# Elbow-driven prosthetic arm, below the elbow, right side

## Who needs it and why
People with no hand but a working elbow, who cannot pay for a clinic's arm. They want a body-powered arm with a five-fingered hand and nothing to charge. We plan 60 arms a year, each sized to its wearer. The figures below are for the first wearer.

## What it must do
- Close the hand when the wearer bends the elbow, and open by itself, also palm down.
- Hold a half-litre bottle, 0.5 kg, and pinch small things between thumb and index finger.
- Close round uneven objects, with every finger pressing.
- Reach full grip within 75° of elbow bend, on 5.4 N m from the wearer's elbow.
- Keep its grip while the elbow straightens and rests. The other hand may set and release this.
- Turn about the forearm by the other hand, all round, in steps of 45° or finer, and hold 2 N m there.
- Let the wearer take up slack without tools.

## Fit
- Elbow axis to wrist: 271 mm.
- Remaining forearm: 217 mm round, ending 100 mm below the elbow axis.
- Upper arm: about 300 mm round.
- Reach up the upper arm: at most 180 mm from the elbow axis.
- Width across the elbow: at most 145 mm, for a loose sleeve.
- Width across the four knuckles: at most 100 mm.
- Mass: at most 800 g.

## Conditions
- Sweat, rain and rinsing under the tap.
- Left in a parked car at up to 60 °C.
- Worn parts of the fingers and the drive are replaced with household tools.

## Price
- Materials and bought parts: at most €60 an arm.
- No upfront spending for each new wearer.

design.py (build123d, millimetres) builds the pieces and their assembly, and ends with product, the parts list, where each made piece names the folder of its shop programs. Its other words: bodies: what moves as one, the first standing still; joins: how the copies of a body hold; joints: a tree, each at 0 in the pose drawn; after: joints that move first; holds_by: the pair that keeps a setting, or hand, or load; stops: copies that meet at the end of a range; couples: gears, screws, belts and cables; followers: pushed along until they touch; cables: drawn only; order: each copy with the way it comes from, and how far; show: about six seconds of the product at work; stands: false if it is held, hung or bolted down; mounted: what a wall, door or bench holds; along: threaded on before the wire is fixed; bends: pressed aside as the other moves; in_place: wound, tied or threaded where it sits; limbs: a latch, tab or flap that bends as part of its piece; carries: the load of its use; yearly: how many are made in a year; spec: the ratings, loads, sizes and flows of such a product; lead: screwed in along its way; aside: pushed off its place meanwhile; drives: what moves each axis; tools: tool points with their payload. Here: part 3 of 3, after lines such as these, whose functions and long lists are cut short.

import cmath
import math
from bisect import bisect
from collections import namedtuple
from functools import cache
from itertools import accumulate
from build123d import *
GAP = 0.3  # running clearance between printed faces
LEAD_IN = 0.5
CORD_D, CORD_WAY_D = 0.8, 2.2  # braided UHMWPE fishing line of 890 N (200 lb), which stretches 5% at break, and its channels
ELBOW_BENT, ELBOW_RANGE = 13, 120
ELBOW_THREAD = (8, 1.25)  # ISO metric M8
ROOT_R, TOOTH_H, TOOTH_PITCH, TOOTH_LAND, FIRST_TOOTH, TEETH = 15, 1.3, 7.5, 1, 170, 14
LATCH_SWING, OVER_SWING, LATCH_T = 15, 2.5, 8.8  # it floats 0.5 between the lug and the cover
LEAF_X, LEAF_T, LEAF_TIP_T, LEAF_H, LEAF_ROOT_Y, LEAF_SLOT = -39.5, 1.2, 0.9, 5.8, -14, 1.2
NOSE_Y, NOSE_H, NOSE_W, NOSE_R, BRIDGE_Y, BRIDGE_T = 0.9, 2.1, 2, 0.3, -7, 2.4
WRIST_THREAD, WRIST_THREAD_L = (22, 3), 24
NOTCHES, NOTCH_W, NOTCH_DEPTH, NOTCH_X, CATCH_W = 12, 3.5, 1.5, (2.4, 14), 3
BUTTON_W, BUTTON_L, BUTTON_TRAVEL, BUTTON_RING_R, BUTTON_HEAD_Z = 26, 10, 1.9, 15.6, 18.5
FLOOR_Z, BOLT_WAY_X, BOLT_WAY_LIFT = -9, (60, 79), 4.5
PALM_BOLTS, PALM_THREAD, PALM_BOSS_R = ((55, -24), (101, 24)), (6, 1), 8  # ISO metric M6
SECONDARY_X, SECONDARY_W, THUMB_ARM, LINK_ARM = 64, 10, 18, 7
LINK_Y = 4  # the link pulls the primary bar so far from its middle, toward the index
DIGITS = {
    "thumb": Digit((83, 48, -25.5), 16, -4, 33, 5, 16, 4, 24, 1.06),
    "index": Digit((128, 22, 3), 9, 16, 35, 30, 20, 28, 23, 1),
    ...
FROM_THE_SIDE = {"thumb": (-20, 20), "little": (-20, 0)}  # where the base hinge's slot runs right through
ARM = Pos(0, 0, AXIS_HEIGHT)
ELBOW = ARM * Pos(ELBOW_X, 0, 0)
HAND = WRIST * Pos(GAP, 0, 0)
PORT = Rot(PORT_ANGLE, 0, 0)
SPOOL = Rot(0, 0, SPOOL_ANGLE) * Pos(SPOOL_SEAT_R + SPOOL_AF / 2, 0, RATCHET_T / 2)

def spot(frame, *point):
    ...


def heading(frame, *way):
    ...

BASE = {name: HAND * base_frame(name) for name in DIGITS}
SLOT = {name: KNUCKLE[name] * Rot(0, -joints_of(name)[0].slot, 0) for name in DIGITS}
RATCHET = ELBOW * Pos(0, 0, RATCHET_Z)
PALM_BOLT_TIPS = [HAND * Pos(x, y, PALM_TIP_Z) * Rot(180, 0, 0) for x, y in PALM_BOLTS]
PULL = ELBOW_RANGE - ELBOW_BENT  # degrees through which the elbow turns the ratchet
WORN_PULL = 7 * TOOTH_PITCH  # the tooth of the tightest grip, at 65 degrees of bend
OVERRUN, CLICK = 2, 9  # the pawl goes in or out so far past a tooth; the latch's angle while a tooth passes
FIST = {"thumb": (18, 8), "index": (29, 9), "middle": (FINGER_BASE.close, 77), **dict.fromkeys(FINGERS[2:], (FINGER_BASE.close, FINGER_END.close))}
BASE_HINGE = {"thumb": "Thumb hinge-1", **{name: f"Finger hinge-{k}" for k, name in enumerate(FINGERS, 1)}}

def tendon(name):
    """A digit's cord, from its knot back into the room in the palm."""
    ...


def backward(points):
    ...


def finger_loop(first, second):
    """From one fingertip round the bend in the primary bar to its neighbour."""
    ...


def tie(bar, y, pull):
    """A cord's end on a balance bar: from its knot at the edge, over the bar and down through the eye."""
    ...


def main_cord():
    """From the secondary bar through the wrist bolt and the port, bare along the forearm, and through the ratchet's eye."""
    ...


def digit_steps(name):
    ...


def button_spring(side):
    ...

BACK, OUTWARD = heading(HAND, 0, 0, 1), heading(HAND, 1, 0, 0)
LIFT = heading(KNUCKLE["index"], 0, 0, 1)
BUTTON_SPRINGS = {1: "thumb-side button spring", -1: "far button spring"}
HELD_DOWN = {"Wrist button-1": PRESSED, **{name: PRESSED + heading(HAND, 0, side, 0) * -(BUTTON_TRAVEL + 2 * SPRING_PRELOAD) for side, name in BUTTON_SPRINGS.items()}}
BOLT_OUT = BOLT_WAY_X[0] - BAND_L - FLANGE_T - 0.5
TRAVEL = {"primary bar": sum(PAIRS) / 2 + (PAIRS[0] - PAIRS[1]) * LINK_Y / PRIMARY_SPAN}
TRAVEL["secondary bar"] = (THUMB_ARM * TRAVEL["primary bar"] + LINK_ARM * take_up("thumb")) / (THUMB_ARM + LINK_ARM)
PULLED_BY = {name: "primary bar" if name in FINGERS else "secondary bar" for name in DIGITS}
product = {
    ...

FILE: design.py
    "limbs": [
        {"name": "latch spring", "of": "Latch-1", "box": [[LEAF_X - NOSE_H - 0.1, LEAF_ROOT_Y + LEAD_IN, -1], [LEAF_X + LEAF_T + GAP, NOSE_Y + 2, LEAF_H + GAP]],
         "at": spot(RATCHET, LEAF_X + LEAF_T / 2, LEAF_ROOT_Y + LEAD_IN, 0), "axis": [0, 0, -1], "range": [0, 8]},
        *(button_spring(side) for side in BUTTON_SPRINGS),
    ],
    "followers": [
        # The hinges draw the ratchet back through the cords, until the dog, the pawl or its heel stops it.
        {"joint": "ratchet", "between": ["Ratchet-1", "Ratchet bar-1", "Latch-1", "Latch cover-1"], "toward": -1, "runs_on": TOOTH_PITCH},
        {"joint": "latch spring", "between": ["latch spring", "Latch cover-1"], "toward": -1},
        *({"joint": name, "between": [name, "Palm-1"], "toward": -1} for name in BUTTON_SPRINGS.values()),
    ],
    # The ratchet draws 0.43 a degree, 22.5 by WORN_PULL. The empty hand takes 15, and is shut at 100 N and 57 degrees of elbow bend.
    # Each digit stops on what it meets; from there line and knots give 1 in 29 N, and the wearer's force, not the bend, sets the grip.
    # A 5 N pinch takes 160 N and 62 degrees. The tightest grip is 200 N, 5.4 N m, at 65 degrees, and on a bottle at about 50.
    # The port passes 85%, so the first knot, which holds 445 N, has 170. On the rubber-coated pads that holds a kilogram.
    # The shut hand ends the bend, as on all such arms; with its tensioner pulled out the arm folds right up.
    "couples": [
        {"follows": "secondary bar", "drive": "ratchet", "ratio": TRAVEL["secondary bar"] / PULL, "cable": True},
        {"follows": "primary bar", "drive": "secondary bar", "ratio": TRAVEL["primary bar"] / TRAVEL["secondary bar"], "cable": True},
        *({"follows": f"{name} {joint}", "drive": PULLED_BY[name], "ratio": angle / TRAVEL[PULLED_BY[name]], "cable": True}
          for name in DIGITS for joint, angle in zip(("knuckle", "middle"), FIST[name])),
    ],
    # The socket's rounded rim touches the stoutest arm that the cuff takes at 62 degrees, and ends the bend at 75; a slimmer arm goes to 80.
    # Only the unworn arm folds further, with its empty cuff squashed
    "bends": [["Cuff-1", "Upper forearm-1"]],

    # No electrics: the wearer's elbow is the only drive. Five cords carry it to the digits.
    "cables": [
        {"d": CORD_D, "finish": "black fabric", "through": through}
        for through in (
            tendon("thumb") + tie("secondary bar", THUMB_ARM, 1),
            finger_loop("index", "middle"),
            finger_loop("ring", "little"),
            backward(tie("primary bar", LINK_Y, -1)) + tie("secondary bar", -LINK_ARM, 1),
            main_cord(),
        )
    ],
    # The cords are no steps here: they are strung before the hand cover goes on, and the main one is wound in last
    "order": [
        *({"group": name, "steps": digit_steps(name)} for name in DIGITS),
        {"group": "hand", "steps": [
            {"put": ["Palm-1"]},
            {"put": ["Wrist button-1"], "from": -OUTWARD, "travel": 15},
            {"put": ["Wrist bolt-1"], "path": [OUTWARD * BOLT_OUT, OUTWARD * (BOLT_WAY_X[1] - BOLT_WAY_X[0]) + BACK * BOLT_WAY_LIFT, BACK * 50], "aside": HELD_DOWN},
            {"put": ["Wrist cover-1"], "from": -OUTWARD, "travel": 35},
            *({"put": [f"@{name}"], "from": heading(BASE[name], 1, 0, 0), "travel": 30} for name in FROM_THE_SIDE),
            *({"put": [BASE_HINGE[name]], "from": heading(BASE[name], 0, -1, 0), "travel": 30} for name in FROM_THE_SIDE),
            *({"put": [f"@{name}"], "path": [heading(SLOT[name], 1, 0, 0) * 12, LIFT * 60]} for name in DIGITS if name not in FROM_THE_SIDE),
            {"put": ["Primary bar-1", "Secondary bar-1"], "from": BACK, "travel": 30},
            {"put": ["Hand cover-1"], "from": LIFT, "travel": 30},
            *({"put": [f"Palm bolt-{k}"], "from": -BACK, "travel": 40, "lead": PALM_THREAD[1], "at": place.position} for k, place in enumerate(PALM_BOLT_TIPS, 1)),
        ]},
        {"group": "cuff", "steps": [
            {"put": ["Cuff-1"]},
            {"put": ["Binding post-1", "Binding post-2"], "from": [0, 0, -1], "travel": 15},
            {"put": ["Binding post-3", "Binding post-4"], "from": [0, 0, 1], "travel": 15},
            {"put": ["Ratchet bar-1"], "from": [0, 0, 1], "travel": 15},
            {"put": ["Post screw-1", "Post screw-2"], "from": [0, 0, 1], "travel": 15},
        ]},
        {"put": ["Upper forearm-1"]},
        {"put": ["Lug pin-1", "Lug pin-2"], "from": [1, 0, 0], "travel": 70},
        {"put": ["Socket liner-1"], "from": [1, 0, 0], "travel": 110},
        {"put": ["Lower forearm-1"], "from": [-1, 0, 0], "travel": 20},
        {"put": ["@hand"], "from": [-1, 0, 0], "travel": 30, "lead": WRIST_THREAD[1], "at": ARM.position},
        {"put": ["Wrist pin-1"], "from": heading(PORT, 0, 0, 1), "travel": 25},
        {"put": ["Latch axle-1"], "from": [0, 0, 1], "travel": 20},
        {"put": ["Latch-1"], "from": [0, 0, 1], "travel": 20},
        {"put": ["Ratchet-1"], "from": [0, 0, 1], "travel": 20},
        {"put": ["Latch cover-1"], "from": [0, 0, 1], "travel": 10},
        {"put": ["Latch screw-1"], "from": [0, 0, 1], "travel": 15},
        {"put": ["Tensioner-1"], "from": heading(SPOOL, 1, 0, 0), "travel": 20},
        {"put": ["@cuff"], "from": [0, 0, 1], "travel": 20},
        {"put": ["Long elbow bolt-1"], "from": [0, 0, 1], "travel": 30, "lead": ELBOW_THREAD[1], "at": ELBOW.position},
        {"put": ["Plain bar-1"], "from": [0, 0, -1], "travel": 15},
        {"put": ["Post screw-3", "Post screw-4"], "from": [0, 0, -1], "travel": 15},
        {"put": ["Short elbow bolt-1"], "from": [0, 0, -1], "travel": 20, "lead": ELBOW_THREAD[1], "at": ELBOW.position},
        {"put": ["Strap-1"], "in_place": "threaded"},
        {"put": ["Strap loop-1"], "along": "Strap-1"},  # it comes fixed to the strap, whose free end is threaded through it
    ],
    "show": [
        {"move": {"wrist button": BUTTON_TRAVEL}, "seconds": 0.2},
        {"move": {"wrist": -2 * 360 / NOTCHES}, "seconds": 0.8},
        {"move": {"wrist button": 0}, "seconds": 0.2},
        {"move": {"elbow": WORN_PULL - TOOTH_PITCH + OVERRUN}, "seconds": 1.2},
        {"move": {"latch": CLICK}, "seconds": 0.15},
        {"move": {"latch": LATCH_SWING, "elbow": WORN_PULL - TOOTH_PITCH}, "seconds": 0.15},
        {"move": {"latch": CLICK, "elbow": WORN_PULL - OVERRUN}, "seconds": 0.25},
        {"move": {"elbow": WORN_PULL + OVERRUN}, "seconds": 0.2},
        {"move": {"latch": LATCH_SWING, "elbow": WORN_PULL}, "seconds": 0.1},
        {"move": {"elbow": -ELBOW_BENT}, "seconds": 0.9},
        {"move": {"elbow": WORN_PULL}, "seconds": 0.8},
        {"move": {"latch": CLICK, "elbow": WORN_PULL + OVERRUN}, "seconds": 0.15},
        {"move": {"latch": 0}, "seconds": 0.15},
        {"move": {"elbow": 0}, "seconds": 1},
    ],
    "tools": [{"on": "Palm-1", "at": spot(HAND, 120, 5, -45), "payload_kg": 0.5}],
    "carries": [{"on": ["Palm-1"], "newtons": 5}],  # a half-litre bottle
    "stands": False,
    "mounted": ["Cuff-1"],  # strapped to the wearer's upper arm
    "spec": {
        "grams": 700,
        "loads": [{"joint": "ratchet", "newton_metres": 5.4}, {"joint": "wrist", "newton_metres": 2}],  # the tightest grip, and the locked wrist
    },
}
